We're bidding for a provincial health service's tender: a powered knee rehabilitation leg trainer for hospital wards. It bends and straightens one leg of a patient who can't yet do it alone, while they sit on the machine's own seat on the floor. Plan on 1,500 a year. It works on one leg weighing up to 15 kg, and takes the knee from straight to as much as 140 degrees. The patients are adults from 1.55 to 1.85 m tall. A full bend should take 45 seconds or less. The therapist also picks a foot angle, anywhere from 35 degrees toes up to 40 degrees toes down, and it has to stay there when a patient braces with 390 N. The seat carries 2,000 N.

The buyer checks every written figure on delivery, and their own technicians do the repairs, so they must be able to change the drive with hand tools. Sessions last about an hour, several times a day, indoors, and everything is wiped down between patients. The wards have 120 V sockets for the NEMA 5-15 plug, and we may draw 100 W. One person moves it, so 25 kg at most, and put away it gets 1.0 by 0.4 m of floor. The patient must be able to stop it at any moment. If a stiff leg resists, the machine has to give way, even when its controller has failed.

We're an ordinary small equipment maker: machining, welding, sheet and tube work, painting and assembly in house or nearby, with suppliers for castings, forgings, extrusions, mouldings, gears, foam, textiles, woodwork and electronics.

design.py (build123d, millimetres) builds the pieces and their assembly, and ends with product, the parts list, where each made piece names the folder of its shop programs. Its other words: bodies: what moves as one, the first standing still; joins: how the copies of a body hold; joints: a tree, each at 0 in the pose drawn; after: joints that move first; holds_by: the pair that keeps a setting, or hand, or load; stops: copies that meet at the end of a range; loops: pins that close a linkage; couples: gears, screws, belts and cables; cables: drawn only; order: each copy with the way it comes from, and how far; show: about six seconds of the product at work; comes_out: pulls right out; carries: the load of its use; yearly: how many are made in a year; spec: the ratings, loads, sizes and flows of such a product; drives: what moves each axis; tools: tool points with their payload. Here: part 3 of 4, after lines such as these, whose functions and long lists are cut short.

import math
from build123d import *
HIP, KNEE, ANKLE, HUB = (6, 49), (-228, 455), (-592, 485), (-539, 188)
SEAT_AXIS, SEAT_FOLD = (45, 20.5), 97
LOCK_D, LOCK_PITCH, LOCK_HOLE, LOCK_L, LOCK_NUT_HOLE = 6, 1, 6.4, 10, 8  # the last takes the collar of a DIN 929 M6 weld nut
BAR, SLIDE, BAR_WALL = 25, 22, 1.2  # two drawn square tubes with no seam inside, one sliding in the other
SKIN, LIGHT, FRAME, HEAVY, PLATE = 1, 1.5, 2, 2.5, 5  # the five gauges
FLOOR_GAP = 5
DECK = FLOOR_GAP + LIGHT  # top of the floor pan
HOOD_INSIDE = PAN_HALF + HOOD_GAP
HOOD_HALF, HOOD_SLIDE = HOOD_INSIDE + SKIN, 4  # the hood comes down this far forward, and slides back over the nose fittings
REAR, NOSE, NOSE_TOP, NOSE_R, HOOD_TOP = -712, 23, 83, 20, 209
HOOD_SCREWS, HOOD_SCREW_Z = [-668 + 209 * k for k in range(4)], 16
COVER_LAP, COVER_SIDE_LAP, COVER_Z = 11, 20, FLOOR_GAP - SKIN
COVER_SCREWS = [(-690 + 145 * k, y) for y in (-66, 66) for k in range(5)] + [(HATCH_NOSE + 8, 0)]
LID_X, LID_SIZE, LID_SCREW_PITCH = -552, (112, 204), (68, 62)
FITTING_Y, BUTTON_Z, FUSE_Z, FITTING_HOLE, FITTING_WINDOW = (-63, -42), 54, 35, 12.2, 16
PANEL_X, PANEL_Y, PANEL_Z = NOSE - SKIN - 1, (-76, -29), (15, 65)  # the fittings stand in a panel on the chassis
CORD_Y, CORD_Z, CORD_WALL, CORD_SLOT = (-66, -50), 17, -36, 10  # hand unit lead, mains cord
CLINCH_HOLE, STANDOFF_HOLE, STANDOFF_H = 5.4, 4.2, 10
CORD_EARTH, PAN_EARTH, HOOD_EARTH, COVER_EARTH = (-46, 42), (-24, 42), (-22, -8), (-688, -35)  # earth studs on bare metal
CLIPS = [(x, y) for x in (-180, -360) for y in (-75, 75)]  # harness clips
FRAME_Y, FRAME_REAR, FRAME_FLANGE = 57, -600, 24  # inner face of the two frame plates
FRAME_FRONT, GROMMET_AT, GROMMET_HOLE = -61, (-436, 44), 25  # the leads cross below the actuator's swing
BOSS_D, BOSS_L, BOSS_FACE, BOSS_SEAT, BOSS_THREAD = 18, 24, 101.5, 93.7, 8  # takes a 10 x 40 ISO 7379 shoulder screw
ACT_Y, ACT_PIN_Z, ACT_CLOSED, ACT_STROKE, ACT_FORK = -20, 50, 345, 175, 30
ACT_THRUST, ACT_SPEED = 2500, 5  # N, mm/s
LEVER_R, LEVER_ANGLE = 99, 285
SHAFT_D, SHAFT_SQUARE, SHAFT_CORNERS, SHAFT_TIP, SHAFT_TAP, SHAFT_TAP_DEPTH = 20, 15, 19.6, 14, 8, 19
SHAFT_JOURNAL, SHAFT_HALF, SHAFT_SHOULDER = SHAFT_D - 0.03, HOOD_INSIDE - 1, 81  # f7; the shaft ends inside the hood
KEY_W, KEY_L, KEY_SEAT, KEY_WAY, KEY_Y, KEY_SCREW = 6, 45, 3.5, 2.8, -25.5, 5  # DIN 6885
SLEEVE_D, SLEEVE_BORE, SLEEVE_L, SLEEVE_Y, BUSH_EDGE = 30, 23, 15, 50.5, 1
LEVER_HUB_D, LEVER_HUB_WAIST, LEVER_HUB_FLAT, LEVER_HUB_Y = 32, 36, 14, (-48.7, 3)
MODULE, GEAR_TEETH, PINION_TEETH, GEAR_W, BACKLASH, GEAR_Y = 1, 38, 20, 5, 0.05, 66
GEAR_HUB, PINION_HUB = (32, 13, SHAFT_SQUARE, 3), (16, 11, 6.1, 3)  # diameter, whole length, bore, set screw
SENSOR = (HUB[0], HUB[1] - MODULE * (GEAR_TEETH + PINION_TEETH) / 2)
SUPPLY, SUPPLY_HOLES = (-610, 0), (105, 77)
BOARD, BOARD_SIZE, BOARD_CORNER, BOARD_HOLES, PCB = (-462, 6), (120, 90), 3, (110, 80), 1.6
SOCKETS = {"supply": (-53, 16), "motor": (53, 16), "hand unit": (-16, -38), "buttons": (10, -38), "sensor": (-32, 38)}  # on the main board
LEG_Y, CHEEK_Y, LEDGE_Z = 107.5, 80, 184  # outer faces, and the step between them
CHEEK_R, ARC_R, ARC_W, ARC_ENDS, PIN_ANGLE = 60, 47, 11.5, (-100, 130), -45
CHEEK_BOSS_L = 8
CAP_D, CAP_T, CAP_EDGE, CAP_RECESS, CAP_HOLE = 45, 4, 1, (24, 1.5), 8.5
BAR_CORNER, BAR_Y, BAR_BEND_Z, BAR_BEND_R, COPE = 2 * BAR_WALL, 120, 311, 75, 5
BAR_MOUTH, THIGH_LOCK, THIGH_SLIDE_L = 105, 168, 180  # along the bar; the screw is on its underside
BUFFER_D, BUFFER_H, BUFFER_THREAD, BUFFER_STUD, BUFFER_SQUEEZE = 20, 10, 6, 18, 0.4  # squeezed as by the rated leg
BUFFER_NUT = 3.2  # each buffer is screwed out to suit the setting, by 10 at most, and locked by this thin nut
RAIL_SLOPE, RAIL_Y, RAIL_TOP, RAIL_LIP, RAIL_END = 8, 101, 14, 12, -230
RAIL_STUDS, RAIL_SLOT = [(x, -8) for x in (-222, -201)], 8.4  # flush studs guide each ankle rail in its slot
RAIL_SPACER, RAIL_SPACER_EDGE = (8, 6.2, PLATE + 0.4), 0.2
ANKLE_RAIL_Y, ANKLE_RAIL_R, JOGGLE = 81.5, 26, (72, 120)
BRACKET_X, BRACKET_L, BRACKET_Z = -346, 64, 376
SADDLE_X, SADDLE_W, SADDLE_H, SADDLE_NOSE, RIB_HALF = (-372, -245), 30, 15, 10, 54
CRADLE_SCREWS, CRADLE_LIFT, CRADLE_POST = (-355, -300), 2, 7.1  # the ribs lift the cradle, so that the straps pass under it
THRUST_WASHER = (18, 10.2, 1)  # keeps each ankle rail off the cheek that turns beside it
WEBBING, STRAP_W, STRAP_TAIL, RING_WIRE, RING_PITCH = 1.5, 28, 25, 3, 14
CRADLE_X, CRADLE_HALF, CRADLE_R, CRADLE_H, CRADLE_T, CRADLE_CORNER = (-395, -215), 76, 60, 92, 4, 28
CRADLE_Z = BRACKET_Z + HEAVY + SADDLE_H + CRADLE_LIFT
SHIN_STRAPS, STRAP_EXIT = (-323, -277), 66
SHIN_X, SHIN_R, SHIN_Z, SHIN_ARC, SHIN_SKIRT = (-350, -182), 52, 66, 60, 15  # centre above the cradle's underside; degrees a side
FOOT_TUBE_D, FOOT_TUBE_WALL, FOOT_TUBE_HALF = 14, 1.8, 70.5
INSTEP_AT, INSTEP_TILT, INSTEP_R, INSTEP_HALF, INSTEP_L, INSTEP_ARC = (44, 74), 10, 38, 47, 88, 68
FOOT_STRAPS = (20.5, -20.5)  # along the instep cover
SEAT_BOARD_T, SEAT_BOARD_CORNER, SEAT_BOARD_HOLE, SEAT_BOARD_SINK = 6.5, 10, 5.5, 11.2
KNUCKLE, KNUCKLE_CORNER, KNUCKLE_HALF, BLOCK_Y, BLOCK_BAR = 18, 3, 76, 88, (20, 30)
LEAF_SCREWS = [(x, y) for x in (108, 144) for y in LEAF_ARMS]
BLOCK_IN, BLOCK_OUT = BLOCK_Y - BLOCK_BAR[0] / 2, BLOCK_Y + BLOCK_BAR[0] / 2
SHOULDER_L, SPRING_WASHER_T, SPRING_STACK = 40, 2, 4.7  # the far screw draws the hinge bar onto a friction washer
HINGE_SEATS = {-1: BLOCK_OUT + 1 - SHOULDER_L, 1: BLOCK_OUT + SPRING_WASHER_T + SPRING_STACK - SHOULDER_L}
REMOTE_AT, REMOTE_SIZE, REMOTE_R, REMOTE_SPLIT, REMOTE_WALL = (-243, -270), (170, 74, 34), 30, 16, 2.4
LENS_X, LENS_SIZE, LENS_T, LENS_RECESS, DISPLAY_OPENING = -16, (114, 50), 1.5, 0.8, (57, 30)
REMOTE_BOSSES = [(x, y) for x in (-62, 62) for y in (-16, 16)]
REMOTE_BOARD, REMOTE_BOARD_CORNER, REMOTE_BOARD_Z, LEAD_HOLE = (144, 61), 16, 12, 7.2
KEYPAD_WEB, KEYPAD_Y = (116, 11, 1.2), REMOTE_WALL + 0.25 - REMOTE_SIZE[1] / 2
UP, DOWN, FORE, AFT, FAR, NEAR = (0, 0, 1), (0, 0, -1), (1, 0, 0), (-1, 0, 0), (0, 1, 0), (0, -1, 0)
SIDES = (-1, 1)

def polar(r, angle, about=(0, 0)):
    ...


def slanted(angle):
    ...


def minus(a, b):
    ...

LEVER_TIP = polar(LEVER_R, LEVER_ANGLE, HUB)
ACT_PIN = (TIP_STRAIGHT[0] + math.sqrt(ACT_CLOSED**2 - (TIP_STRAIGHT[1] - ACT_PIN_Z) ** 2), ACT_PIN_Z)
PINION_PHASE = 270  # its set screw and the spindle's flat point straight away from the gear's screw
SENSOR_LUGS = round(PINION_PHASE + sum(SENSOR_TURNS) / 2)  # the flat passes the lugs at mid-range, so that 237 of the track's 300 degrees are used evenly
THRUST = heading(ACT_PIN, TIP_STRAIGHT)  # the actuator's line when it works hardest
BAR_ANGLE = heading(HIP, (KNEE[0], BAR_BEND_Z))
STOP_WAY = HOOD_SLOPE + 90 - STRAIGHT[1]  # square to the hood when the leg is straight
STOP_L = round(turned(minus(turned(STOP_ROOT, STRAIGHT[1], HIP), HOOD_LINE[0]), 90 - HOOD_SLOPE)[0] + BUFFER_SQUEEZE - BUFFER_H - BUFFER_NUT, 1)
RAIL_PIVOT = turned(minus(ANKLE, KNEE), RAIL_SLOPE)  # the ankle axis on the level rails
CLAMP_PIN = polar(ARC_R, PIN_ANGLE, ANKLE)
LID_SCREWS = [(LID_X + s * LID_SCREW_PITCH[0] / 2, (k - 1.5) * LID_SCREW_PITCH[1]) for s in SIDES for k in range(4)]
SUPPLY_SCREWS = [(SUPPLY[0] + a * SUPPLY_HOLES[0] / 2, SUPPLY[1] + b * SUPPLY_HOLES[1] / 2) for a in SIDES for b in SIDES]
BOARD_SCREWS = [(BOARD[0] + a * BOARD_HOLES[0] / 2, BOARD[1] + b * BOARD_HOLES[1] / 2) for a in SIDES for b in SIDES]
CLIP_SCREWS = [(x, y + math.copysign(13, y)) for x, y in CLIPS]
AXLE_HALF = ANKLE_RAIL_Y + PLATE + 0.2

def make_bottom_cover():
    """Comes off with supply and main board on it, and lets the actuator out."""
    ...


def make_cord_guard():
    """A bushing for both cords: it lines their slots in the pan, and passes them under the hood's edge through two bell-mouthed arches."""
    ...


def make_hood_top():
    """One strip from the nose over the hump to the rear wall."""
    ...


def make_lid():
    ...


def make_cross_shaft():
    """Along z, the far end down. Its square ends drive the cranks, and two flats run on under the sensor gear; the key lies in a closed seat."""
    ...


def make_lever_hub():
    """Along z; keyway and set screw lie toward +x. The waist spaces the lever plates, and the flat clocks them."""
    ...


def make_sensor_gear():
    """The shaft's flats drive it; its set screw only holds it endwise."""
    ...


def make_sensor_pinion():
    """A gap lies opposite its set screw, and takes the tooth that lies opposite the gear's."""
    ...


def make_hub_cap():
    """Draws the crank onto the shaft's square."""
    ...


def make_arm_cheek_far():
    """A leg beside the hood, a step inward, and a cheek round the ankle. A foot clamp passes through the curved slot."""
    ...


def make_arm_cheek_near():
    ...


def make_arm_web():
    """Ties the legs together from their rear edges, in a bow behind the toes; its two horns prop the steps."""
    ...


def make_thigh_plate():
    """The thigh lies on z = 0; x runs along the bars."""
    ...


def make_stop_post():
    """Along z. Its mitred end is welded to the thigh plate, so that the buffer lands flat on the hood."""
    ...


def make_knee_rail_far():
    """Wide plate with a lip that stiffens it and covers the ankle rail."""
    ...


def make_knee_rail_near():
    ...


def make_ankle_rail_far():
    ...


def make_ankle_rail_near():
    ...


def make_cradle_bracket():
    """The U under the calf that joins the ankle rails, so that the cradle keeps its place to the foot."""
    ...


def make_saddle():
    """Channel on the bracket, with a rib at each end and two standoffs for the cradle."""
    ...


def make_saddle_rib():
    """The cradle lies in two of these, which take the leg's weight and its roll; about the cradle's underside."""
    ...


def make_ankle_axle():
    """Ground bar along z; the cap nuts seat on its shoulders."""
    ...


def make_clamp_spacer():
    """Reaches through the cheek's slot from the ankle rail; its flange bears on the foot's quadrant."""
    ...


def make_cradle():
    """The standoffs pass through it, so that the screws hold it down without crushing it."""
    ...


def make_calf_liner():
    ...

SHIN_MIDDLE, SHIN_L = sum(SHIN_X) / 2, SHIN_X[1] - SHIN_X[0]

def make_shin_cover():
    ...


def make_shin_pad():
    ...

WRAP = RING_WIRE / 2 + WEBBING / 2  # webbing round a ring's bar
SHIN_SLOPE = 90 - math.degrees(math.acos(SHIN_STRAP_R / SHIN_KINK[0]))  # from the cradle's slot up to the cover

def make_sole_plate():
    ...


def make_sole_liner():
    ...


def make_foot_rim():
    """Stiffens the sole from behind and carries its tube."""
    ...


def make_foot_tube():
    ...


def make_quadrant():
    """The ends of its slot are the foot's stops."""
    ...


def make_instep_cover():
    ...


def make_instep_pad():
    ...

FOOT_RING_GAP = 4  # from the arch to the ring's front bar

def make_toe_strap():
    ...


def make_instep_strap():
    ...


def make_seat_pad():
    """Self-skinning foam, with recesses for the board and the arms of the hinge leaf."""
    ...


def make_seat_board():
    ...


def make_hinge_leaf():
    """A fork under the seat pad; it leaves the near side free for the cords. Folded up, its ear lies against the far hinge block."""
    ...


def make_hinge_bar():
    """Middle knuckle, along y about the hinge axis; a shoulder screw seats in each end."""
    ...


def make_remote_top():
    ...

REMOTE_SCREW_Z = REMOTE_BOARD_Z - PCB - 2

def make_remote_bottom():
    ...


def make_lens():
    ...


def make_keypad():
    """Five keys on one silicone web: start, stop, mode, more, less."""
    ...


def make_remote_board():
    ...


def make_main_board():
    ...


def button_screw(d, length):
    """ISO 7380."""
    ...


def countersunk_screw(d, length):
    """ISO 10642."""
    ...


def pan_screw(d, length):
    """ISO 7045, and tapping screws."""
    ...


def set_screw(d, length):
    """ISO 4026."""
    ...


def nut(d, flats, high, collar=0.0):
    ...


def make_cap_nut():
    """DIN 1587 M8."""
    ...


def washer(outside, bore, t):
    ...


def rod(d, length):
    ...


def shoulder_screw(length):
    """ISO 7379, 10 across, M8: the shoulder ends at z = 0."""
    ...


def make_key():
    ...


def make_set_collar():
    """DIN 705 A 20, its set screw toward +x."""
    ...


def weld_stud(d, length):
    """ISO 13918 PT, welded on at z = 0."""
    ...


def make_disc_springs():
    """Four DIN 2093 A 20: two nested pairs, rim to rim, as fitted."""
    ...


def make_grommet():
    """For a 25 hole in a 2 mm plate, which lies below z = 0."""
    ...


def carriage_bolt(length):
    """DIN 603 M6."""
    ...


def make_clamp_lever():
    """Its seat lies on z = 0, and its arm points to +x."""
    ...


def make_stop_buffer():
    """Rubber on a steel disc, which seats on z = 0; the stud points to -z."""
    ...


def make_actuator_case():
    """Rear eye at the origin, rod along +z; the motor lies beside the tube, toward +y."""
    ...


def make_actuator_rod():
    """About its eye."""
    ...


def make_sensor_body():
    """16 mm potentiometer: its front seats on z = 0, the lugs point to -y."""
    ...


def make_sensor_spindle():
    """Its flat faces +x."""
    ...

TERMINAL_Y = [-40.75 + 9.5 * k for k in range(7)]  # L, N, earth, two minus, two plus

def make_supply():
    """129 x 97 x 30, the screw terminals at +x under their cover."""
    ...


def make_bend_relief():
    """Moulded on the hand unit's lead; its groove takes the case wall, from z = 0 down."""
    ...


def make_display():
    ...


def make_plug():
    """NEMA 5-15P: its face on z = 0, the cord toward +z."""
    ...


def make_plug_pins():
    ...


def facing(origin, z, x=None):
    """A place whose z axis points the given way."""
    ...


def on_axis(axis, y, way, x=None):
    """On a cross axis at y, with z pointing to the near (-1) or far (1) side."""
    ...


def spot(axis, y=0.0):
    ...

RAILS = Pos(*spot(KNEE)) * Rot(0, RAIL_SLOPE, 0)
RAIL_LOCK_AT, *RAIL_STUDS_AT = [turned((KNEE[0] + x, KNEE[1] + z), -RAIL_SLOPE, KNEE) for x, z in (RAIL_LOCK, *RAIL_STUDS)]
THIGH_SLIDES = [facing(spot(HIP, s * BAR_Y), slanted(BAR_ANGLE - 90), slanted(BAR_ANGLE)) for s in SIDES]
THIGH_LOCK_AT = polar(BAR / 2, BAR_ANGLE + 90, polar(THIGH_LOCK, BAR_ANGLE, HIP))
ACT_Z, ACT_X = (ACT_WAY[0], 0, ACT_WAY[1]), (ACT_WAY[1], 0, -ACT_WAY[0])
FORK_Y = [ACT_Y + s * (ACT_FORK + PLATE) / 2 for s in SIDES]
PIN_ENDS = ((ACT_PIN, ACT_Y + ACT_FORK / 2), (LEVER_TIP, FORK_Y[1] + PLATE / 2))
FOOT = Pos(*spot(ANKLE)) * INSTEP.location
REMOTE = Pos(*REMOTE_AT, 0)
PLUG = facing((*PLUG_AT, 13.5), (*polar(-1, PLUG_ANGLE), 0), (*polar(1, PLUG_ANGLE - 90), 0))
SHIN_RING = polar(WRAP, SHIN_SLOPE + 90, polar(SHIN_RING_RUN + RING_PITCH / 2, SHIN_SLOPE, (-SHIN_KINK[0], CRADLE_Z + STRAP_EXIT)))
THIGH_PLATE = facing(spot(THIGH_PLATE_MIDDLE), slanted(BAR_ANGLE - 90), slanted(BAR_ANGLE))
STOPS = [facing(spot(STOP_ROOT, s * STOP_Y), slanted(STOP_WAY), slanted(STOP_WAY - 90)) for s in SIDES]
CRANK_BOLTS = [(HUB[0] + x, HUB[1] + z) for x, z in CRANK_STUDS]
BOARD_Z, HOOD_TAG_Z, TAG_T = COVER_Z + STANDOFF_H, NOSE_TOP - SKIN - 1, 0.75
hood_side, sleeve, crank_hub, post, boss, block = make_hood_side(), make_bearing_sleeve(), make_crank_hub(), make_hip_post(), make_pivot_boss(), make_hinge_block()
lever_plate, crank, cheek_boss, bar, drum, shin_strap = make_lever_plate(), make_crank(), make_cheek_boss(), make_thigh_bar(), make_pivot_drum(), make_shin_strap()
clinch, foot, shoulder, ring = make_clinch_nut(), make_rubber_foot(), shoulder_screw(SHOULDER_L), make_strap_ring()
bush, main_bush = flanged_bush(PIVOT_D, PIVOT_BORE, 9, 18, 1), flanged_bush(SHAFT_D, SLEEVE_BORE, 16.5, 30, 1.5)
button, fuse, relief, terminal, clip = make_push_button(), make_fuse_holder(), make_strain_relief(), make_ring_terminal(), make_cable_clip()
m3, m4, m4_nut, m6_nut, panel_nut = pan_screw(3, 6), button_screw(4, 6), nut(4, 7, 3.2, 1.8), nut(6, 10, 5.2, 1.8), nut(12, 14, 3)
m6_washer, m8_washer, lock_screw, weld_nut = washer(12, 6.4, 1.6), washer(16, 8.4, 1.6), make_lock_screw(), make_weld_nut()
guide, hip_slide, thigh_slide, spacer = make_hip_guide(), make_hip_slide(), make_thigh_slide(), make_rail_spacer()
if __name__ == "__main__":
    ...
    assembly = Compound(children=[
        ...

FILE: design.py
        *[on_axis(HUB, s * SLEEVE_Y, -s) * main_bush for s in SIDES],  # Shaft bush
        on_axis(GROMMET_AT, -FRAME_Y, 1) * make_grommet(),  # Grommet-1
        Pos(0, 0, DECK) * make_cord_guard(),  # Cord guard-1
        Pos(0, 0, COVER_Z) * make_bottom_cover(),  # Bottom cover-1
        *[facing((x, y, COVER_Z), DOWN) * m4 for x, y in COVER_SCREWS],  # Cover screw
        *[Pos(x, y, COVER_Z) * washer(STANDOFF_HOLE, 3, STANDOFF_H) for x, y in BOARD_SCREWS],  # Standoff
        Pos(*COVER_EARTH, COVER_Z) * rod(4, 12),  # Cover stud-1
        Pos(*SUPPLY, FLOOR_GAP) * Rot(0, 0, 180) * make_supply(),  # Power supply-1
        *[facing((x, y, COVER_Z), DOWN) * washer(5.6, 3.1, 1) for x, y in SUPPLY_SCREWS],  # Supply washer
        *[facing((x, y, COVER_Z - 1), DOWN) * button_screw(3, 4) for x, y in SUPPLY_SCREWS],  # Supply screw
        Pos(*BOARD, BOARD_Z) * make_main_board(),  # Main board-1
        *[Pos(x, y, BOARD_Z + PCB) * m3 for x, y in BOARD_SCREWS],  # Board screw
        facing((*CORD_EARTH, DECK), UP, NEAR) * terminal,  # Earth tag-1
        facing((*PAN_EARTH, DECK), UP, NEAR) * terminal,  # Earth tag-2
        facing((*PAN_EARTH, DECK + TAG_T), UP, FAR) * terminal,  # Earth tag-3
        facing((*HOOD_EARTH, HOOD_TAG_Z), DOWN, FAR) * terminal,  # Earth tag-4
        facing((*COVER_EARTH, FLOOR_GAP), UP, FAR) * terminal,  # Earth tag-5
        facing((*HOOD_EARTH, NOSE_TOP - SKIN), DOWN) * weld_stud(4, 10),  # Hood stud-1
        Pos(*CORD_EARTH, DECK + TAG_T) * m4_nut,  # Earth nut-1
        Pos(*PAN_EARTH, DECK + 2 * TAG_T) * m4_nut,  # Earth nut-2
        facing((*HOOD_EARTH, HOOD_TAG_Z - TAG_T), DOWN) * m4_nut,  # Earth nut-3
        Pos(*COVER_EARTH, FLOOR_GAP + TAG_T) * m4_nut,  # Earth nut-4
        *[Pos(x, y, DECK) * Rot(0, 0, math.copysign(90, y)) * clip for x, y in CLIPS],  # Harness clip
        *[Pos(x, y, DECK + 2.4) * m4_nut for x, y in CLIP_SCREWS],  # Clip nut
        *[facing((CORD_WALL, y, CORD_Z), FORE) * relief for y in CORD_Y],  # Strain relief
        on_axis(SENSOR, FRAME_Y, 1, slanted(SENSOR_LUGS - 90)) * make_sensor_body(),  # Angle sensor-1
        on_axis(SENSOR, FRAME_Y + FRAME, 1) * nut(7, 10, 2.5),  # Angle sensor nut-1
        on_axis(SENSOR, FRAME_Y, 1, slanted(PINION_PHASE)) * make_sensor_spindle(),  # Angle sensor spindle-1
        on_axis(SENSOR, GEAR_Y, 1, slanted(PINION_PHASE)) * make_sensor_pinion(),  # Sensor pinion-1
        facing(spot(polar(7.5, PINION_PHASE, SENSOR), GEAR_Y + (GEAR_W + PINION_HUB[1]) / 2), slanted(PINION_PHASE), FAR) * set_screw(3, 6),  # Pinion screw-1
        Location() * make_hood_top(),  # Hood top-1
        *[Pos(0, s * (HOOD_INSIDE + SKIN / 2), 0) * hood_side for s in SIDES],  # Hood side
        *[facing((x, y, HOOD_TOP - SKIN), DOWN) * clinch for x, y in LID_SCREWS],  # Lid nut
        *[facing((PANEL_X, y, BUTTON_Z), FORE) * button for y in FITTING_Y],  # Push button
        *[facing((PANEL_X - LIGHT, y, BUTTON_Z), AFT) * panel_nut for y in FITTING_Y],  # Push button nut
        *[facing((PANEL_X, y, FUSE_Z), FORE) * fuse for y in FITTING_Y],  # Fuse holder
        *[facing((PANEL_X - LIGHT, y, FUSE_Z), AFT) * panel_nut for y in FITTING_Y],  # Fuse holder nut
        *[facing((PANEL_X - 12, y, FUSE_Z), AFT) * washer(12, 10, 28) for y in FITTING_Y],  # Fuse holder boot
        *[on_axis((x, HOOD_SCREW_Z), s * HOOD_HALF, s) * m4 for s in SIDES for x in HOOD_SCREWS],  # Hood screw
        Pos(LID_X, 0, HOOD_TOP) * make_lid(),  # Lid-1
        *[Pos(x, y, HOOD_TOP + SKIN) * m4 for x, y in LID_SCREWS],  # Lid screw
        facing(spot(ACT_PIN, ACT_Y), ACT_Z, ACT_X) * make_actuator_case(),  # Actuator case-1
        facing(spot(LEVER_TIP, ACT_Y), ACT_Z, ACT_X) * make_actuator_rod(),  # Actuator rod-1
        on_axis(*PIN_ENDS[0], -1) * shoulder_screw(ACT_FORK),  # Anchor pin-1
        on_axis(*PIN_ENDS[1], -1) * shoulder,  # Lever pin-1
        *[on_axis(axis, y, 1) * m8_washer for axis, y in PIN_ENDS],  # Actuator washer
        *[on_axis(axis, y + 1.6, 1) * nut(8, 13, 6.8, 2.4) for axis, y in PIN_ENDS],  # Actuator nut
        on_axis(HUB, LEVER_HUB_Y[0], 1, UP) * make_lever_hub(),  # Lever hub-1
        *[on_axis(HUB, y, -1, slanted(LEVER_ANGLE)) * lever_plate for y in FORK_Y],  # Lever plate
        on_axis(HUB, 0, -1) * make_cross_shaft(),  # Cross shaft-1
        Pos(HUB[0], KEY_Y, HUB[1] + SHAFT_D / 2 - KEY_SEAT) * Rot(0, 0, 90) * make_key(),  # Key-1
        Pos(HUB[0], ACT_Y, HUB[1] + SHAFT_D / 2 - KEY_SEAT + KEY_W + 6) * set_screw(KEY_SCREW, 6),  # Key screw-1
        on_axis(HUB, -GEAR_Y, -1, UP) * make_set_collar(),  # Set collar-1
        Pos(HUB[0], -GEAR_Y - 7, HUB[1] + SHAFT_JOURNAL / 2 + 6) * set_screw(6, 6),  # Collar screw-1
        on_axis(HUB, GEAR_Y, 1, UP) * make_sensor_gear(),  # Sensor gear-1
        Pos(HUB[0], GEAR_Y + (GEAR_W + GEAR_HUB[1]) / 2, HUB[1] + SHAFT_SQUARE / 2 + 8) * set_screw(3, 8),  # Gear screw-1
        Pos(*spot(HUB)) * make_arm_cheek_near(),  # Near arm cheek-1
        Pos(*spot(HUB)) * make_arm_cheek_far(),  # Far arm cheek-1
        Pos(*spot(HUB)) * make_arm_web(),  # Arm web-1
        *[on_axis(ANKLE, s * CHEEK_Y, -s) * cheek_boss for s in SIDES],  # Cheek boss
        *[on_axis(ANKLE, s * (CHEEK_Y - CHEEK_BOSS_L), -s) * bush for s in SIDES],  # Ankle bush
        *[Pos(*spot(HUB, s * (LEG_Y + PLATE / 2))) * crank for s in SIDES],  # Crank
        *[on_axis(HUB, s * SHAFT_SHOULDER, s) * crank_hub for s in SIDES],  # Crank hub
        *[on_axis(p, s * LEG_Y, -s) * weld_stud(6, 16) for s in SIDES for p in CRANK_BOLTS],  # Crank stud
        *[on_axis(p, s * (LEG_Y - HEAVY), -s) * m6_washer for s in SIDES for p in CRANK_BOLTS],  # Crank washer
        *[on_axis(p, s * (LEG_Y - HEAVY - 1.6), -s) * m6_nut for s in SIDES for p in CRANK_BOLTS],  # Crank nut
        *[on_axis(HUB, s * (LEG_Y + PLATE), s) * make_hub_cap() for s in SIDES],  # Hub cap
        *[on_axis(HUB, s * (LEG_Y + PLATE + CAP_T - CAP_RECESS[1]), s) * button_screw(8, 30) for s in SIDES],  # End screw
        *[Pos(*spot(HIP, s * BAR_Y)) * bar for s in SIDES],  # Thigh bar
        *[place * thigh_slide for place in THIGH_SLIDES],  # Thigh slide
        *[place * Pos(THIGH_LOCK, 0, 2 * BAR_WALL - BAR / 2) * weld_nut for place in THIGH_SLIDES],  # Thigh nut
        *[facing(spot(THIGH_LOCK_AT, s * BAR_Y), slanted(BAR_ANGLE + 90), FAR) * lock_screw for s in SIDES],  # Thigh screw
        *[on_axis(axis, s * BAR_Y - BAR / 2, 1) * drum for axis in (HIP, KNEE) for s in SIDES],  # Pivot drum
        THIGH_PLATE * make_thigh_plate(),  # Thigh plate-1
        *[place * make_stop_post() for place in STOPS],  # Stop post
        *[place * Pos(0, 0, STOP_L) * nut(BUFFER_THREAD, 10, BUFFER_NUT) for place in STOPS],  # Buffer nut
        *[place * Pos(0, 0, STOP_L + BUFFER_NUT) * make_stop_buffer() for place in STOPS],  # Stop buffer
        *[on_axis(axis, s * (BAR_Y + e * BAR / 2), s * e) * bush for e in SIDES for s in SIDES for axis in (HIP, KNEE)],  # Drum bush
        *[on_axis(axis, s * BOSS_SEAT, s) * shoulder for axis in (HIP, KNEE) for s in SIDES],  # Pivot screw
        RAILS * make_knee_rail_near(),  # Near knee rail-1
        RAILS * make_knee_rail_far(),  # Far knee rail-1
        Pos(BRACKET_X, 0, BRACKET_Z) * make_cradle_bracket(),  # Cradle bracket-1
        Pos(0, 0, BRACKET_Z + HEAVY) * make_saddle(),  # Saddle-1
        *[Pos(x + s * FRAME / 2, 0, CRADLE_Z) * make_saddle_rib() for s, x in zip(SIDES, SADDLE_X)],  # Saddle rib
        *[Pos(x, 0, CRADLE_Z - CRADLE_LIFT - FRAME) * washer(CRADLE_POST, 4, 8) for x in CRADLE_SCREWS],  # Saddle nut
        *[Pos(x, 0, CRADLE_Z + CRADLE_T) * washer(12, 4.3, 1) for x in CRADLE_SCREWS],  # Cradle washer
        *[on_axis(p, s * RAIL_Y, -s) * rod(6, 18) for s in SIDES for p in RAIL_STUDS_AT],  # Rail stud
        *[on_axis(p, s * (RAIL_Y - FRAME), -s) * spacer for s in SIDES for p in RAIL_STUDS_AT],  # Rail spacer
        RAILS * Pos(*spot(RAIL_PIVOT)) * make_ankle_rail_near(),  # Near ankle rail-1
        RAILS * Pos(*spot(RAIL_PIVOT)) * make_ankle_rail_far(),  # Far ankle rail-1
        *[on_axis(RAIL_LOCK_AT, s * RAIL_Y, s) * lock_screw for s in SIDES],  # Rail screw
        *[on_axis(p, s * (RAIL_Y - FRAME - RAIL_SPACER[2]), -s) * washer(18, 6.4, 1.6) for s in SIDES for p in RAIL_STUDS_AT],  # Rail washer
        *[on_axis(p, s * (RAIL_Y - FRAME - RAIL_SPACER[2] - 1.6), -s) * m6_nut for s in SIDES for p in RAIL_STUDS_AT],  # Rail nut
        *[Pos(x, 0, CRADLE_Z) * shin_strap for x in SHIN_STRAPS],  # Shin strap
        Pos(0, 0, CRADLE_Z) * make_cradle(),  # Cradle-1
        *[Pos(x, 0, CRADLE_Z + CRADLE_T + 1) * button_screw(4, 8) for x in CRADLE_SCREWS],  # Cradle screw
        Pos(0, 0, CRADLE_Z) * make_calf_liner(),  # Calf liner-1
        Pos(SHIN_MIDDLE, 0, CRADLE_Z + SHIN_Z) * make_shin_cover(),  # Shin cover-1
        Pos(SHIN_MIDDLE, 0, CRADLE_Z + SHIN_Z) * make_shin_pad(),  # Shin pad-1
        *[Pos(x, *SHIN_RING) * Rot(SHIN_SLOPE, 0, 0) * ring for x in SHIN_STRAPS],  # Shin ring
        on_axis(ANKLE, 0, 1) * make_ankle_axle(),  # Ankle axle-1
        *[on_axis(ANKLE, s * ANKLE_RAIL_Y, -s) * washer(*THRUST_WASHER) for s in SIDES],  # Thrust washer
        *[on_axis(ANKLE, s * AXLE_HALF, s) * m8_washer for s in SIDES],  # Axle washer
        *[on_axis(ANKLE, s * (AXLE_HALF + 1.6), s) * make_cap_nut() for s in SIDES],  # Cap nut
        *[on_axis(CLAMP_PIN, s * FOOT_TUBE_HALF, s) * make_clamp_spacer() for s in SIDES],  # Clamp spacer
        *[on_axis(CLAMP_PIN, s * (FOOT_TUBE_HALF - PLATE), -s, slanted(PIN_ANGLE)) * carriage_bolt(30) for s in SIDES],  # Clamp bolt
        *[on_axis(CLAMP_PIN, s * (ANKLE_RAIL_Y + PLATE), s) * m6_washer for s in SIDES],  # Clamp washer
        *[on_axis(CLAMP_PIN, s * (ANKLE_RAIL_Y + PLATE + 1.6), s, AFT) * make_clamp_lever() for s in SIDES],  # Clamp lever
        Pos(*spot(ANKLE)) * make_sole_plate(),  # Sole plate-1
        Pos(*spot(ANKLE)) * make_foot_rim(),  # Foot rim-1
        on_axis(ANKLE, -FOOT_TUBE_HALF, 1) * make_foot_tube(),  # Foot tube-1
        *[Pos(*spot(ANKLE, y)) * make_quadrant() for y in (PLATE - FOOT_TUBE_HALF, FOOT_TUBE_HALF)],  # Quadrant
        Pos(*spot(ANKLE)) * make_sole_liner(),  # Sole liner-1
        FOOT * make_instep_cover(),  # Instep cover-1
        FOOT * make_instep_pad(),  # Instep pad-1
        FOOT * Pos(FOOT_STRAPS[0], 0, 0) * make_toe_strap(),  # Toe strap-1
        FOOT * Pos(FOOT_STRAPS[1], 0, 0) * make_instep_strap(),  # Instep strap-1
        *[FOOT * Pos(x, INSTEP_HALF + WRAP, -FOOT_RING_GAP - RING_PITCH / 2) * Rot(90, 0, 0) * ring for x in FOOT_STRAPS],  # Foot ring
        Location() * make_seat_board(),  # Seat board-1
        Pos(0, 0, SEAT_BOARD_T) * make_hinge_leaf(),  # Hinge leaf-1
        *[facing((x, y, 0), DOWN) * countersunk_screw(5, 12) for x, y in LEAF_SCREWS],  # Leaf screw
        Pos(*spot(SEAT_AXIS)) * make_hinge_bar(),  # Hinge bar-1
        Location() * make_seat_pad(),  # Seat pad-1
        *[on_axis(SEAT_AXIS, s * y, s) * shoulder for s, y in HINGE_SEATS.items()],  # Seat pivot screw
        on_axis(SEAT_AXIS, KNUCKLE_HALF, 1) * washer(20, 10.2, BLOCK_IN - KNUCKLE_HALF),  # Friction washer-1
        on_axis(SEAT_AXIS, BLOCK_OUT, 1) * washer(20, 10.5, SPRING_WASHER_T),  # Seat washer-1
        on_axis(SEAT_AXIS, BLOCK_OUT + SPRING_WASHER_T, 1) * make_disc_springs(),  # Disc springs-1
        REMOTE * make_remote_bottom(),  # Hand unit bottom-1

        REMOTE * Pos(0, 0, REMOTE_BOARD_Z - PCB) * make_remote_board(),  # Hand unit board-1
        REMOTE * facing((0, KEYPAD_Y, REMOTE_SPLIT), NEAR) * make_keypad(),  # Keypad-1
        REMOTE * facing((REMOTE_SIZE[0] / 2, 0, REMOTE_SPLIT), FORE) * make_bend_relief(),  # Bend relief-1
        REMOTE * make_remote_top(),  # Hand unit top-1
        REMOTE * Pos(LENS_X, 0, REMOTE_SIZE[2] - LENS_RECESS) * make_lens(),  # Lens-1
        REMOTE * Pos(LENS_X, 0, REMOTE_SIZE[2] - REMOTE_WALL) * make_display(),  # Display-1
        *[REMOTE * facing((x, y, REMOTE_SCREW_Z), DOWN) * pan_screw(2.9, 13) for x, y in REMOTE_BOSSES],  # Case screw
        PLUG * make_plug(),  # Mains plug-1
        PLUG * make_plug_pins(),  # Mains plug pins-1
    ])

# ================================================================ product
WHITE, BLUE, GREY = "#f3f3f1 paint", "#1662d2 plastic", "#9b9b95 plastic"
STEEL, SHEET = "mild steel S235", "steel DC01"


def made(material, finish, *names, **more):
    return {name: {"folder": name.lower().replace(" ", "_"), "material": material, "finish": finish, **more} for name in names}


def standard(size, *names, **more):
    return {name: {"bought": size, **more} for name in names}


def unit(name, material, finish, grams, *threads):
    return {"bought": name, "material": material, "finish": finish, "grams": grams, **({"threads": list(threads)} if threads else {})}


def thread(male, d, pitch, start, end):
    return {"male": male, "d": d, "pitch": pitch, "from": list(start), "to": list(end)}


def copies(name, last, first=1):
    return [f"{name}-{k}" for k in range(first, last + 1)]


def pairs(how, names, others):
    """Joins each name to its other, or all to the same one."""
    return [[a, b, how] for a, b in zip(names, [others] * len(names) if isinstance(others, str) else others)]


def put(names, way, travel, **more):
    return {"put": [names] if isinstance(names, str) else names, "from": list(way), "travel": travel, **more}


def first(name):
    return {"put": [name]}


def both(near, far, travel, inward=1):
    """Two steps: from the near side and from the far side; with inward -1, from the middle outward."""
    return [put(near, (0, -inward, 0), travel), put(far, (0, inward, 0), travel)]


def threaded(*names):
    return [{"put": [name], "in_place": "threaded"} for name in names]


def cable(d, finish, *points, bodies=("base",)):
    """A cable along straight runs. It bends by over three diameters, or by a point's fourth number; its start may lie on another body."""
    radii, points = [(*p, 3.3 * d)[3] for p in points], [Vector(*p[:3]) for p in points]
    ways = [(b - a).normalized() for a, b in zip(points, points[1:])]
    through = [(points[0], ways[0])]
    for p, r, before, after in zip(points[1:], radii[1:], ways, ways[1:]):
        back = r * math.tan(math.radians(before.get_angle(after) / 2))
        through += [(p - before * back, before), (p + after * back, after)]
    through.append((points[-1], ways[-1]))
    return {"d": d, "finish": finish,
            "through": [[bodies[min(k, len(bodies) - 1)], [round(v, 2) for v in p], [round(v, 4) for v in way]] for k, (p, way) in enumerate(through)]}


ACTUATOR = f"electric linear actuator 24 V 3 A (0.5 A idle), {ACT_THRUST} N, {ACT_SPEED} mm/s, stroke {ACT_STROKE}, self-locking, end switches, Hall sensor, bushed eyes turned 90 deg"
POTENTIOMETER = "conductive plastic potentiometer 10k linear, 300 deg, body 16.5, M7 bush, 6 mm D shaft, flat toward the lugs at mid-track"
PUSH_BUTTON, FUSE_HOLDER = "latching metal push button for a 12 mm hole, 36 V 2 A", "panel fuse holder 5 x 20, 250 V, with slow fuse"
MAINS_PLUG = "moulded three-pin mains plug, NEMA 5-15, 125 V 10 A, on its cord"
PANEL_NUT, SHOULDER_THREAD = thread(False, 12, 0.75, (0, 0, 0), (0, 0, 3)), thread(True, 8, 1.25, (0, 0, -2.8), (0, 0, -13))
COMPOSITE = "mild steel strip with sintered bronze and PTFE lining"

pieces = {
    **made(SHEET, WHITE, "Bottom cover", "Hood top", "Hood side", "Lid", "Cord bracket", "Fitting panel"),
    **made(STEEL, WHITE, "Bearing sleeve", "Hip post", "Hip tie", "Hinge block", "Hinge bar",
           "Cheek boss", "Thigh bar", "Pivot drum", "Stop post", "Cradle bracket", "Saddle", "Saddle rib", "Foot tube", "Quadrant"),
    **made("structural steel S355", WHITE, "Floor pan", "Near frame plate", "Far frame plate", "Cross beam", "Anchor sleeve", "Pivot boss", "Crank", "Crank hub",
           "Near arm cheek", "Far arm cheek", "Arm web", "Thigh plate", "Near knee rail", "Far knee rail", "Near ankle rail", "Far ankle rail", "Sole plate", "Foot rim", "Hinge leaf"),
    **made("structural steel S355", "zinc steel", "Lever hub", "Lever plate"),
    **made("alloy steel 42CrMo4", "zinc steel", "Cross shaft"),  # bought quenched and tempered (42CrMo4+QT)
    **made("steel C45", "zinc steel", "Actuator anchor", "Ankle axle"),
    **made("free-cutting steel 11SMnPb30", "zinc steel", "Clamp spacer"),
    **made("aluminium 6061-T6", WHITE, "Hub cap"),
    **made("acetal (POM)", "white plastic", "Sensor gear"),
    **made("brass C360", "brass", "Sensor pinion"),
    **made("rubber EPDM", "black rubber", "Cord guard"),
    **made("ABS", "#f3f3f1 plastic", "Cradle", "Shin cover", "Instep cover", "Hand unit top", "Hand unit bottom"),
    # The liners are EVA, the seat pad is self-skinning polyurethane, and the straps are nylon webbing
    **made("foam", BLUE, "Calf liner", "Shin pad", "Sole liner"),
    **made("foam", "#3a3c40 plastic", "Instep pad"),
    **made("foam", "#2cc8a5 plastic", "Seat pad"),
    **made("fabric", GREY, "Shin strap", "Toe strap", "Instep strap"),
    **made("plywood", "plywood", "Seat board"),
    **made("acrylic", "#1e1e20 plastic", "Lens"),
    **made("silicone", "#c9c9c6 plastic", "Keypad"),
    **made("FR4", "green plastic", "Main board", "Hand unit board"),
    **made(STEEL, WHITE, "Hip guide", "Hip slide", "Thigh slide"),
    **made(SHEET, WHITE, "Slide cap"),
    **made("free-cutting steel 11SMnPb30", "zinc steel", "Rail spacer"),
    **made("steel C45", "zinc steel", "Hip screw"),
    **standard("CLINCH M4", "Pan nut", "Cover nut", "Lid nut"),
    **standard("STANDOFF M3x10", "Standoff"),
    **standard("STANDOFF M4x8", "Saddle nut"),
    **standard("STUD M4x12", "Pan stud", "Cover stud"),
    **standard("STUD M6x18", "Rail stud", finish=WHITE),
    **standard("FOOT 20x5", "Rubber foot"),
    **standard("ISO7380 M3x4", "Supply screw"),  # over their washers they enter the supply by the 2 mm that it allows
    **standard("ISO7045 M3x6", "Board screw"),
    **standard("TAPPING 2.9x13", "Case screw"),
    **standard("ISO7380 M4x6", "Lid screw", "Hood screw", "Cover screw", finish="zinc steel"),
    **standard("ISO7380 M8x30", "End screw", finish="zinc steel"),
    **standard("ISO7380 M4x8", "Cradle screw", finish="zinc steel"),
    **standard("ISO10642 M5x12", "Leaf screw"),
    **standard("ISO4026 M3x6", "Pinion screw"),
    **standard("ISO4026 M3x8", "Gear screw"),
    **standard("ISO4026 M5x6", "Key screw"),
    **standard("ISO4026 M6x6", "Collar screw"),
    **standard("ISO10511 M4", "Earth nut", "Clip nut"),
    **standard("ISO7040 M6", "Rail nut", "Crank nut"),
    **standard("ISO7040 M8", "Actuator nut"),
    **standard("ISO7040 M10", "Anchor lock nut"),
    **standard("ISO4032 M10", "Anchor nut"),
    **standard(f"ISO4035 M{BUFFER_THREAD}", "Buffer nut"),
    **standard("DIN1587 M8", "Cap nut", finish="chrome"),
    **standard("ISO7089 M6", "Crank washer", "Clamp washer"),
    **standard("ISO7089 M8", "Axle washer", "Actuator washer"),
    **standard("ISO7089 M10", "Seat washer"),
    "Supply washer": unit("spring lock washer M3, DIN 7980, 1 thick", "spring steel", "zinc steel", 0.1),
    "Friction washer": unit("friction washer 10.2 x 20 x 2, brake lining", "phenolic laminate", "dark grey plastic", 0.8),
    "Thrust washer": unit("plain bearing thrust washer 10 x 18 x 1, acetal", "acetal", "white plastic", 0.3),
    "Disc springs": unit("stack of four disc springs DIN 2093 A 20, two by two, 5.3 free, 2750 N at 4.7", "spring steel 51CrV4", "blackened steel", 8),
    "Rail washer": unit("large or penny washer ISO7093 M6, 18 x 1.6, zinc steel", "mild steel", "zinc steel", 2.8),
    "Cradle washer": unit("large or penny washer ISO7093 M4, 12 x 1, zinc steel", "mild steel", "zinc steel", 0.8),
    **dict.fromkeys(["Rail screw", "Thigh screw"], unit(f"flanged button head screw M{LOCK_D} x {LOCK_L}, ISO 7380-2, class 8.8, zinc plated", "zinc steel", "zinc steel", 3.7,
                                                        thread(True, LOCK_D, LOCK_PITCH, (0, 0, -LOCK_L), (0, 0, 0)))),
    **dict.fromkeys(["Guide nut", "Thigh nut"], unit(f"hexagon weld nut M{LOCK_D}, DIN 929", "mild steel", WHITE, 3.1, thread(False, LOCK_D, LOCK_PITCH, (0, 0, -0.7), (0, 0, 5)))),
    "Tail pin": unit("spring pin 4 x 30, slotted, ISO 8752", "spring steel", "oiled spring steel", 1.8),
    "Stop buffer": unit(f"rubber buffer {BUFFER_D} x {BUFFER_H}, 70 Shore A, on a steel disc with an M{BUFFER_THREAD} x {BUFFER_STUD} stud", "rubber NR", "black rubber", 9,
                        thread(True, BUFFER_THREAD, 1, (0, 0, -BUFFER_STUD), (0, 0, 0))),
    **dict.fromkeys(["Pivot screw", "Seat pivot screw", "Lever pin"], unit("shoulder screw 10 x 40, M8, ISO 7379, 12.9, zinc flake", "alloy steel 12.9", "zinc flake steel", 39, SHOULDER_THREAD)),
    "Anchor pin": unit("shoulder screw 10 x 30, M8, ISO 7379, 12.9, zinc flake", "alloy steel 12.9", "zinc flake steel", 33, SHOULDER_THREAD),
    **dict.fromkeys(["Drum bush", "Ankle bush"], unit("flanged composite bush 10 x 12 x 9, flange 18", COMPOSITE, "tin-plated steel", 3.4)),
    "Shaft bush": unit("flanged composite bush 20 x 23 x 16.5, flange 30", COMPOSITE, "tin-plated steel", 15.8),
    "Key": unit("parallel key DIN6885 A 6 x 6 x 45, steel C45", "steel C45", "bright steel", 12),
    "Set collar": unit("set collar DIN 705 A 20", "free-cutting steel", "zinc steel", 52, thread(False, 6, 1, (10, 0, 7), (16, 0, 7))),
    "Crank stud": unit("flanged weld stud M6 x 16, steel 4.8", "mild steel", "zinc steel", 3, thread(True, 6, 1, (0, 0, 2), (0, 0, 16))),
    "Hood stud": unit("flanged weld stud M4 x 10, steel 4.8", "mild steel", "copper plated steel", 0.9, thread(True, 4, 0.7, (0, 0, 1.5), (0, 0, 10))),
    "Clamp bolt": unit("carriage bolt M6 x 30, DIN 603, class 8.8, zinc plated", "zinc steel", "zinc steel", 8.7, thread(True, 6, 1, (0, 0, -30), (0, 0, -12))),
    "Clamp lever": unit("adjustable clamping lever 63, tapped M6, 3.8 kN by hand", "zinc die casting", WHITE, 59, thread(False, 6, 1, (0, 0, 0), (0, 0, 12))),
    "Shin ring": unit("webbing loop ring 32 x 11", "acetal", "#b9b9b6 plastic", 1),
    "Foot ring": unit("webbing loop ring 32 x 11", "acetal", "#1a4aa0 plastic", 1),
    "Actuator case": unit(ACTUATOR, "aluminium and zinc", "aluminium", 1450),
    "Actuator rod": unit(ACTUATOR, "stainless steel", "chrome", 600),
    "Angle sensor": unit(POTENTIOMETER, "zinc steel", "zinc steel", 6.5, thread(True, 7, 0.75, (0, 0, 1), (0, 0, 7))),
    "Angle sensor spindle": unit(POTENTIOMETER, "aluminium", "aluminium", 1.6),
    "Angle sensor nut": unit(POTENTIOMETER, "nickel brass", "nickel", 0.8, thread(False, 7, 0.75, (0, 0, 0), (0, 0, 2.5))),
    "Power supply": unit("enclosed power supply 24 V 108 W, 4.5 A, 129 x 97 x 30", "aluminium", "aluminium", 340,
                         *[thread(False, 3, 0.5, (*minus(p, SUPPLY), 0), (*minus(p, SUPPLY), 2)) for p in SUPPLY_SCREWS]),
    "Push button": unit(PUSH_BUTTON, "stainless steel 304", "stainless steel", 5.8, thread(True, 12, 0.75, (0, 0, 0), (0, 0, -12))),
    "Push button nut": unit(PUSH_BUTTON, "nickel brass", "nickel", 1.1, PANEL_NUT),
    "Fuse holder": unit(FUSE_HOLDER, "PBT V0", "black plastic", 6, thread(True, 12, 0.75, (0, 0, 0), (0, 0, -10))),
    "Fuse holder nut": unit(FUSE_HOLDER, "pa6", "black plastic", 0.4, PANEL_NUT),
    "Fuse holder boot": unit("insulating boot for a 5 x 20 panel fuse holder, 250 V", "soft pvc", "black rubber", 1.2),
    "Strain relief": unit("strain relief bushing, hole 11.1 x 10, round cord 6", "pa6", "black plastic", 1.2),
    "Grommet": unit("rubber grommet, 25 hole, 19 bore, 2 mm panel", "rubber", "black rubber", 3),
    "Bend relief": unit("moulded bend relief on a 6 mm lead", "pvc", "black plastic", 1),
    "Earth tag": unit("insulated ring tag for an M4 stud, 0.75 mm2", "copper, tinned", "tin", 0.6),
    "Harness clip": unit("nylon P-clip 10 mm, 10 wide, M4, black", "pa6", "black plastic", 0.9),
    "Display": unit("OLED display module 2.42 in, 128 x 64, I2C, 5 V 0.3 W", "glass and FR4", "black plastic", 14),
    "Mains plug": unit(MAINS_PLUG, "pvc", "black", 20),
    "Mains plug pins": unit(MAINS_PLUG, "brass", "nickel", 7),
}

bodies = {
    "base": ["Floor pan-1"],
    "seat": ["Seat board-1", "Hinge leaf-1", "Hinge bar-1", "Seat pad-1", *copies("Leaf screw", 4), *copies("Seat pivot screw", 2), "Friction washer-1"],
    "actuator case": ["Actuator case-1", "Anchor pin-1", "Actuator washer-1", "Actuator nut-1"],
    "actuator rod": ["Actuator rod-1"],
    "swing arm": ["Cross shaft-1", "Lever hub-1", *copies("Lever plate", 2), "Key-1", "Key screw-1", "Set collar-1", "Collar screw-1", "Sensor gear-1", "Gear screw-1",
                  "Lever pin-1", "Actuator washer-2", "Actuator nut-2", "Near arm cheek-1", "Far arm cheek-1", "Arm web-1", *copies("Cheek boss", 2),
                  *copies("Ankle bush", 2), *copies("Crank", 2), *copies("Crank hub", 2), *copies("Crank washer", 4), *copies("Crank stud", 4), *copies("Crank nut", 4), *copies("Hub cap", 2), *copies("End screw", 2)],
    "sensor": ["Angle sensor spindle-1", "Sensor pinion-1", "Pinion screw-1"],
    "hip slides": [*copies("Hip slide", 2), *copies("Slide cap", 2), *copies("Tail pin", 2), *copies("Pivot boss", 2), *copies("Pivot screw", 2)],
    "thigh slides": [*copies("Thigh slide", 2), *copies("Thigh nut", 2), *copies("Pivot drum", 2), *copies("Drum bush", 8)[::2]],
    "thigh": [*copies("Thigh bar", 2), *copies("Pivot drum", 4, 3), "Thigh plate-1", *copies("Stop post", 2), *copies("Stop buffer", 2), *copies("Buffer nut", 2), *copies("Drum bush", 8)[1::2]],
    "knee rails": ["Near knee rail-1", "Far knee rail-1", *copies("Pivot boss", 4, 3), *copies("Pivot screw", 4, 3),
                   *copies("Rail stud", 4), *copies("Rail spacer", 4), *copies("Rail washer", 4), *copies("Rail nut", 4)],
    "calf": ["Near ankle rail-1", "Far ankle rail-1", "Cradle bracket-1", "Saddle-1", *copies("Saddle rib", 2), *copies("Saddle nut", 2),
             *copies("Shin strap", 2), "Cradle-1", *copies("Cradle washer", 2), *copies("Cradle screw", 2), "Calf liner-1", "Shin cover-1", "Shin pad-1", *copies("Shin ring", 2),
             "Ankle axle-1", *copies("Thrust washer", 2), *copies("Axle washer", 2), *copies("Cap nut", 2), *copies("Clamp spacer", 2), *copies("Clamp bolt", 2), *copies("Clamp washer", 2), *copies("Clamp lever", 2)],
    "foot": ["Sole plate-1", "Foot rim-1", "Foot tube-1", *copies("Quadrant", 2), "Sole liner-1", "Instep cover-1", "Instep pad-1", "Toe strap-1", "Instep strap-1", *copies("Foot ring", 2)],
    **{f"{side} {name.lower()}": [f"{name}-{k}"] for name in ("Hip screw", "Thigh screw", "Rail screw") for k, side in ((1, "near"), (2, "far"))},
}

FRAME_PLATES, CHEEKS, KNEE_RAILS, ANKLE_RAILS = ([f"{side} {name}-1" for side in ("Near", "Far")] for name in ("frame plate", "arm cheek", "knee rail", "ankle rail"))
joins = [
    # MIG fillets on the chassis, lever, cranks, arm, thigh, calf, foot and seat hinge; TIG on the hood's corners and the slides; the studs by stud gun.
    # The seams under the hub caps, and those on the hip slides and along their guides, are dressed flush.
    *pairs("weld", [*FRAME_PLATES, *copies("Hip guide", 2), *copies("Hip post", 2), "Cord bracket-1", *copies("Hinge block", 2)], "Floor pan-1"),
    *pairs("weld", FRAME_PLATES, copies("Bearing sleeve", 2)),
    *pairs("weld", [*copies("Hip post", 2), "Fitting panel-1"], "Hip tie-1"),
    *pairs("weld", [*FRAME_PLATES, "Anchor sleeve-1", *copies("Hip guide", 2)], "Cross beam-1"),
    *pairs("weld", copies("Hinge block", 2), copies("Hip post", 2)),
    *pairs("weld", copies("Hip post", 2) + copies("Guide nut", 2), copies("Hip guide", 2) * 2),
    *pairs("weld", copies("Pivot boss", 4), copies("Hip slide", 2) + KNEE_RAILS),
    *pairs("weld", copies("Slide cap", 2), copies("Hip slide", 2)),
    *pairs("weld", [*copies("Hood side", 2), "Hood stud-1"], "Hood top-1"),
    *pairs("weld", copies("Lever plate", 2), "Lever hub-1"),
    *pairs("weld", CHEEKS, "Arm web-1"),
    *pairs("weld", CHEEKS, copies("Cheek boss", 2)),
    *pairs("weld", copies("Pivot drum", 4), copies("Thigh slide", 2) + copies("Thigh bar", 2)),
    *pairs("weld", copies("Thigh nut", 2), copies("Thigh slide", 2)),
    *pairs("weld", copies("Thigh bar", 2) + copies("Stop post", 2), "Thigh plate-1"),
    *pairs("weld", [*ANKLE_RAILS, "Saddle-1"], "Cradle bracket-1"),
    *pairs("weld", copies("Saddle rib", 2), "Saddle-1"),
    *pairs("weld", ["Sole plate-1", "Foot tube-1"], "Foot rim-1"),
    *pairs("weld", copies("Quadrant", 2), "Foot tube-1"),
    ["Hinge bar-1", "Hinge leaf-1", "weld"],
    *pairs("weld", copies("Crank hub", 2), copies("Crank", 2)),
    *pairs("weld", copies("Crank stud", 4), ["Crank-1", "Crank-1", "Crank-2", "Crank-2"]),
    # Nuts, studs and standoffs clinch themselves into the sheet as they are pressed
    *pairs("press", copies("Pan nut", 8) + copies("Cover nut", 11) + copies("Pan stud", 6), "Floor pan-1"),
    *pairs("press", [*copies("Standoff", 4), "Cover stud-1"], "Bottom cover-1"),
    *pairs("press", copies("Lid nut", 8), "Hood top-1"),
    *pairs("press", copies("Saddle nut", 2), "Saddle-1"),
    *pairs("press", copies("Rail stud", 4), [rail for rail in KNEE_RAILS for _ in RAIL_STUDS]),
    *pairs("press", copies("Tail pin", 2), copies("Hip slide", 2)),
    *pairs("press", copies("Shaft bush", 2), copies("Bearing sleeve", 2)),
    *pairs("press", copies("Ankle bush", 2), copies("Cheek boss", 2)),
    *pairs("press", copies("Drum bush", 8), [f"Pivot drum-{k}" for k in (1, 3, 2, 4)] * 2),
    *pairs("press", copies("Fuse holder boot", 2), copies("Fuse holder", 2)),
    *pairs("snap", copies("Strain relief", 2), "Cord bracket-1"),
    ["Grommet-1", "Near frame plate-1", "snap"],
    *pairs("glue", [*copies("Rubber foot", 7), "Cord guard-1"], "Floor pan-1"),
    *pairs("glue", ["Calf liner-1", "Shin pad-1", "Sole liner-1", "Instep pad-1", "Seat pad-1", "Lens-1", "Display-1"],
           ["Cradle-1", "Shin cover-1", "Sole plate-1", "Instep cover-1", "Seat board-1", "Hand unit top-1", "Hand unit top-1"]),
    *pairs("sew", copies("Shin ring", 2) + copies("Foot ring", 2), copies("Shin strap", 2) + ["Toe strap-1", "Instep strap-1"]),
    # The covers cling to the straps by hook tape that is stuck on them
    *pairs("glue", copies("Shin strap", 2), "Shin cover-1"),
    *pairs("glue", ["Toe strap-1", "Instep strap-1"], "Instep cover-1"),
    # The straps run through slots and their rings, and close on themselves by hook and loop
    *pairs("tie", copies("Shin strap", 2), "Cradle-1"),
    *pairs("tie", ["Toe strap-1", "Instep strap-1"], "Sole plate-1"),
]

# Each weldment is made, bored and coated on its own before anything is fitted to it; here its pieces stand in the one list
# The chassis is wired, and its drive built and run, while it stands open; the hood goes on after that.
# Pivot screws, end screws, cap nuts, the set screws in steel and the leaf screws go in with medium threadlocker; none comes near a plastic piece.
order = [
    first("Floor pan-1"),
    *both(copies("Pan nut", 4), copies("Pan nut", 8, 5), 10, -1),
    put(copies("Cover nut", 11), UP, 10),
    put(copies("Pan stud", 6), DOWN, 20),
    {"group": "frame", "steps": [
        first("Cross beam-1"),
        put("Anchor sleeve-1", slanted(THRUST), 35),
        *both(*FRAME_PLATES, 50),
        *both("Bearing sleeve-1", "Bearing sleeve-2", 25)]},
    put("@frame", UP, 80),
    put([*copies("Hip post", 2), "Cord bracket-1"], UP, 70),
    put(["Hip tie-1", *copies("Hinge block", 2)], UP, 70),
    put("Fitting panel-1", UP, 70),
    {"group": "near guide", "steps": [first("Hip guide-1"), put("Guide nut-1", FAR, 10)]},
    {"group": "far guide", "steps": [first("Hip guide-2"), put("Guide nut-2", NEAR, 10)]},
    put(["@near guide", "@far guide"], UP, 40),
    *both("Shaft bush-1", "Shaft bush-2", 25, -1),
    put("Grommet-1", FAR, 15),
    put("Cord guard-1", FORE, 60),
    put(copies("Rubber foot", 7), DOWN, 15),
    put([*copies("Earth tag", 2), *copies("Harness clip", 4)], UP, 30),
    put("Earth tag-3", UP, 30),
    put(copies("Earth nut", 2) + copies("Clip nut", 4), UP, 30),
    {"group": "anchor", "steps": [first("Actuator anchor-1"), put("Anchor nut-1", slanted(THRUST + 180), 60)]},
    put("@anchor", slanted(THRUST), 55),
    put("Anchor lock nut-1", slanted(THRUST + 180), 20),
    {"put": copies("Strain relief", 2), "path": [[12, 0, 0], [0, 10, 0], [0, 0, 70]]},
    put(copies("Push button", 2) + copies("Fuse holder", 2), FORE, 40),
    put(copies("Push button nut", 2) + copies("Fuse holder nut", 2), AFT, 35),
    put(copies("Fuse holder boot", 2), AFT, 22),
    put(["Angle sensor-1", "Angle sensor spindle-1"], NEAR, 30),
    put("Angle sensor nut-1", FAR, 30),
    put("Sensor pinion-1", FAR, 25),
    put("Pinion screw-1", slanted(PINION_PHASE), 12),
    {"group": "electrics", "steps": [
        first("Bottom cover-1"),
        put([*copies("Standoff", 4), "Cover stud-1"], DOWN, 20),
        put(["Power supply-1", "Main board-1", "Earth tag-5"], UP, 40),
        put(copies("Supply washer", 4), DOWN, 10),
        put(copies("Supply screw", 4), DOWN, 15),
        put([*copies("Board screw", 4), "Earth nut-4"], UP, 30)]},
    put("@electrics", DOWN, 50),
    put(copies("Cover screw", 11), DOWN, 15),
    {"group": "lever", "steps": [first("Lever hub-1"), *both("Lever plate-1", "Lever plate-2", 25)]},
    put("@lever", UP, 130),
    put("Cross shaft-1", NEAR, 220),
    put("Key-1", UP, 20, aside=dict.fromkeys(["Lever hub-1", *copies("Lever plate", 2)], [0, KEY_L + 0.9, 0])),
    # The gears are meshed with the key upright and their set screws back to back; the wiper then runs from 0.53 V at straight to 4.47 V at full bend.
    *both("Set collar-1", "Sensor gear-1", 45),
    put(["Key screw-1", "Collar screw-1", "Gear screw-1"], UP, 25),
    {"put": ["Actuator case-1", "Actuator rod-1"], "path": [[0, 0, 40], [30, 0, 0], [0, 0, 150]]},
    put(["Anchor pin-1", "Lever pin-1"], NEAR, 100),
    put(copies("Actuator washer", 2), FAR, 20),
    put(copies("Actuator nut", 2), FAR, 20),
    {"group": "near hip slide", "steps": [first("Hip slide-1"), put("Pivot boss-1", NEAR, 35), put("Slide cap-1", FORE, 10)]},
    {"group": "far hip slide", "steps": [first("Hip slide-2"), put("Pivot boss-2", FAR, 35), put("Slide cap-2", FORE, 10)]},
    put(["@near hip slide", "@far hip slide"], FORE, 320),
    put(copies("Tail pin", 2), UP, 35),
    {"group": "hood", "steps": [
        first("Hood top-1"),
        put([*copies("Lid nut", 8), "Hood stud-1"], DOWN, 10),
        *both("Hood side-1", "Hood side-2", 20),
        put("Earth tag-4", DOWN, 15),
        put("Earth nut-3", DOWN, 15)]},
    {"put": ["@hood"], "path": [[HOOD_SLIDE, 0, 0], [0, 0, 230]]},
    *both(copies("Hood screw", 4), copies("Hood screw", 8, 5), 15),
    *both("Hip screw-1", "Hip screw-2", 40),
    put("Lid-1", UP, 20),
    put(copies("Lid screw", 8), UP, 15),
    {"group": "arm", "steps": [
        first("Arm web-1"),
        *both(*CHEEKS, 40),
        *both("Cheek boss-1", "Cheek boss-2", 15),
        *both("Ankle bush-1", "Ankle bush-2", 15, -1)]},
    put("@arm", UP, 90),
    {"group": "near crank", "steps": [first("Crank-1"), put(["Crank hub-1", *copies("Crank stud", 2)], FAR, 15)]},
    {"group": "far crank", "steps": [first("Crank-2"), put(["Crank hub-2", *copies("Crank stud", 4, 3)], NEAR, 15)]},
    *both("@near crank", "@far crank", 35),
    *both(copies("Crank washer", 2), copies("Crank washer", 4, 3), 15, -1),
    *both(copies("Crank nut", 2), copies("Crank nut", 4, 3), 15, -1),
    *both("Hub cap-1", "Hub cap-2", 15),
    *both("End screw-1", "End screw-2", 35),
    {"group": "thigh", "steps": [
        first("Thigh plate-1"),
        put(copies("Stop post", 2), slanted(STOP_WAY), 30),
        *both("Thigh bar-1", "Thigh bar-2", 30),
        *both("Pivot drum-3", "Pivot drum-4", 35),
        *[{"group": f"{side} thigh slide", "steps": [first(f"Thigh slide-{k}"), put(f"Pivot drum-{k}", way, 35),
                                                     {"put": [f"Thigh nut-{k}"], "path": [slanted(BAR_ANGLE - 90), [25 * v for v in slanted(BAR_ANGLE)]]}]}
          for k, side, way in ((1, "near", NEAR), (2, "far", FAR))],
        put(["@near thigh slide", "@far thigh slide"], slanted(BAR_ANGLE + 180), 85),
        put(copies("Thigh screw", 2), slanted(BAR_ANGLE + 90), 15),
        *both(copies("Drum bush", 2), copies("Drum bush", 4, 3), 15, -1),
        *both(copies("Drum bush", 6, 5), copies("Drum bush", 8, 7), 15),
        *[{"group": f"{side} buffer", "steps": [first(f"Stop buffer-{k}"), put(f"Buffer nut-{k}", slanted(STOP_WAY + 180), 20)]} for k, side in ((1, "near"), (2, "far"))],
        put(["@near buffer", "@far buffer"], slanted(STOP_WAY), 20)]},
    put("@thigh", UP, 80),
    *both("Pivot screw-1", "Pivot screw-2", 65),
    {"group": "calf", "steps": [
        first("Saddle-1"),
        put(copies("Saddle nut", 2), DOWN, 25),
        put(copies("Saddle rib", 2), UP, 30),
        put("Cradle bracket-1", DOWN, 30),
        *both(*ANKLE_RAILS, 30),
        {"group": "near knee rail", "steps": [first(KNEE_RAILS[0]), put(["Pivot boss-3", *copies("Rail stud", 2)], NEAR, 35), put(copies("Rail spacer", 2), FAR, 20)]},
        {"group": "far knee rail", "steps": [first(KNEE_RAILS[1]), put(["Pivot boss-4", *copies("Rail stud", 4, 3)], FAR, 35), put(copies("Rail spacer", 4, 3), NEAR, 20)]},
        *both("@near knee rail", "@far knee rail", 30),
        *both(copies("Rail washer", 2), copies("Rail washer", 4, 3), 20, -1),
        *both(copies("Rail nut", 2), copies("Rail nut", 4, 3), 20, -1),
        *both("Rail screw-1", "Rail screw-2", 15),
        {"group": "cradle", "steps": [first("Cradle-1"), put("Calf liner-1", UP, 100), put(copies("Shin ring", 2), UP, 40), *threaded(*copies("Shin strap", 2))]},
        put("@cradle", UP, 120),
        put(copies("Cradle washer", 2), UP, 20),
        put(copies("Cradle screw", 2), UP, 20),
        put("Shin cover-1", FORE, 180),
        put("Shin pad-1", FORE, 180)]},
    put("@calf", UP, 150),
    *both("Pivot screw-3", "Pivot screw-4", 65),
    {"group": "foot", "steps": [
        first("Foot rim-1"),
        put("Foot tube-1", NEAR, 140),
        put("Sole plate-1", FORE, 30),
        *both("Quadrant-1", "Quadrant-2", 20),
        put("Sole liner-1", FORE, 60),
        put(copies("Foot ring", 2), NEAR, 20),
        *threaded("Toe strap-1", "Instep strap-1"),
        put("Instep cover-1", slanted(90 + INSTEP_TILT), 100),
        put("Instep pad-1", slanted(90 + INSTEP_TILT), 100)]},
    *both("Clamp spacer-1", "Clamp spacer-2", 20, -1),
    put("@foot", UP, 160),
    put(copies("Thrust washer", 2), UP, 80),
    put("Ankle axle-1", NEAR, 200),
    *both("Axle washer-1", "Axle washer-2", 20),
    *both("Cap nut-1", "Cap nut-2", 20),
    *both("Clamp bolt-1", "Clamp bolt-2", 35, -1),
    *both("Clamp washer-1", "Clamp washer-2", 20),
    *both("Clamp lever-1", "Clamp lever-2", 25),
    {"group": "seat", "steps": [
        first("Hinge leaf-1"),
        put("Hinge bar-1", UP, 20),
        put("Seat board-1", DOWN, 20),
        put(copies("Leaf screw", 4), DOWN, 20),
        put("Seat pad-1", UP, 50)]},
    put("@seat", FORE, 50),
    put("Friction washer-1", UP, 30),
    put("Seat washer-1", FAR, 15),
    put("Disc springs-1", FAR, 15),
    *both("Seat pivot screw-1", "Seat pivot screw-2", 65),
    {"group": "hand unit top", "steps": [first("Hand unit top-1"), put("Lens-1", UP, 10), put("Display-1", DOWN, 30)]},
    {"group": "hand unit", "steps": [
        first("Hand unit bottom-1"),
        put("Hand unit board-1", UP, 30),
        put(["Keypad-1", "Bend relief-1"], UP, 30),
        put("@hand unit top", UP, 30),
        put(copies("Case screw", 4), DOWN, 25)]},
    put("@hand unit", UP, 60),
    put(["Mains plug-1", "Mains plug pins-1"], UP, 50),
]


def socket(name, across=0.0, up=0.0, beside=0.0):
    """A socket on the main board, or a point above it."""
    return BOARD[0] + SOCKETS[name][0] + across, BOARD[1] + SOCKETS[name][1] + beside, BOARD_Z + PCB + up


def supply_terminal(k, out=0.0):
    """The mouth of a terminal on the supply, or a point behind it."""
    return SUPPLY[0] - 59.3 - out, SUPPLY[1] - TERMINAL_Y[k], FLOOR_GAP + 18.3


def sensor_lug(k, out=0.0):
    """The tip of a lug on the potentiometer, or a point beyond it."""
    return tuple(spot(polar(17.5 + out, SENSOR_LUGS, polar(5 * k, SENSOR_LUGS + 90, SENSOR)), FRAME_Y - 3.55))


def far_run(lane, lift, terminal):
    """A mains wire along the far wall, through both clips, and in a service loop round the frame to its terminal on the supply."""
    y, z, high = CLIPS[1][1] + lane, CLIP_Z + lift, 100 + 3 * terminal
    x, _, level = turn = supply_terminal(terminal, 14 + 6 * terminal)
    return [(-110, y, z), (-500, y, z), (-570, y + 15, z + 22), (-615, y + 15, high), (x, y + 15, high), (x, y + 15, level), turn, supply_terminal(terminal)]


def near_run(lane, lift, past, loop, name, across=0.0):
    """A low-voltage lead along the near wall, through both clips and the grommet, round a service loop and down into its socket."""
    y, z, x, level = CLIPS[0][1] + lane, CLIP_Z + lift, GROMMET_AT[0] + past, GROMMET_AT[1] + lift
    above = socket(name, across, level - BOARD_Z - PCB)
    return [(-120, y, z), (-380, y, z), (x, y - 11, level), (x, loop, level), (above[0], loop, level), above, socket(name, across, 7)]


CLIP_Z, LYING, TAG_WIRE = DECK + 6.2, 3.2, 2.15
LEAD_Y, MAINS_Y = CORD_Y
CORD_END = (CORD_WALL - 12, MAINS_Y, CORD_Z)
STOP_LUGS, POWER_LUGS = ([(PANEL_X - 23, y + s * 2.5, BUTTON_Z) for s in SIDES] for y in FITTING_Y)
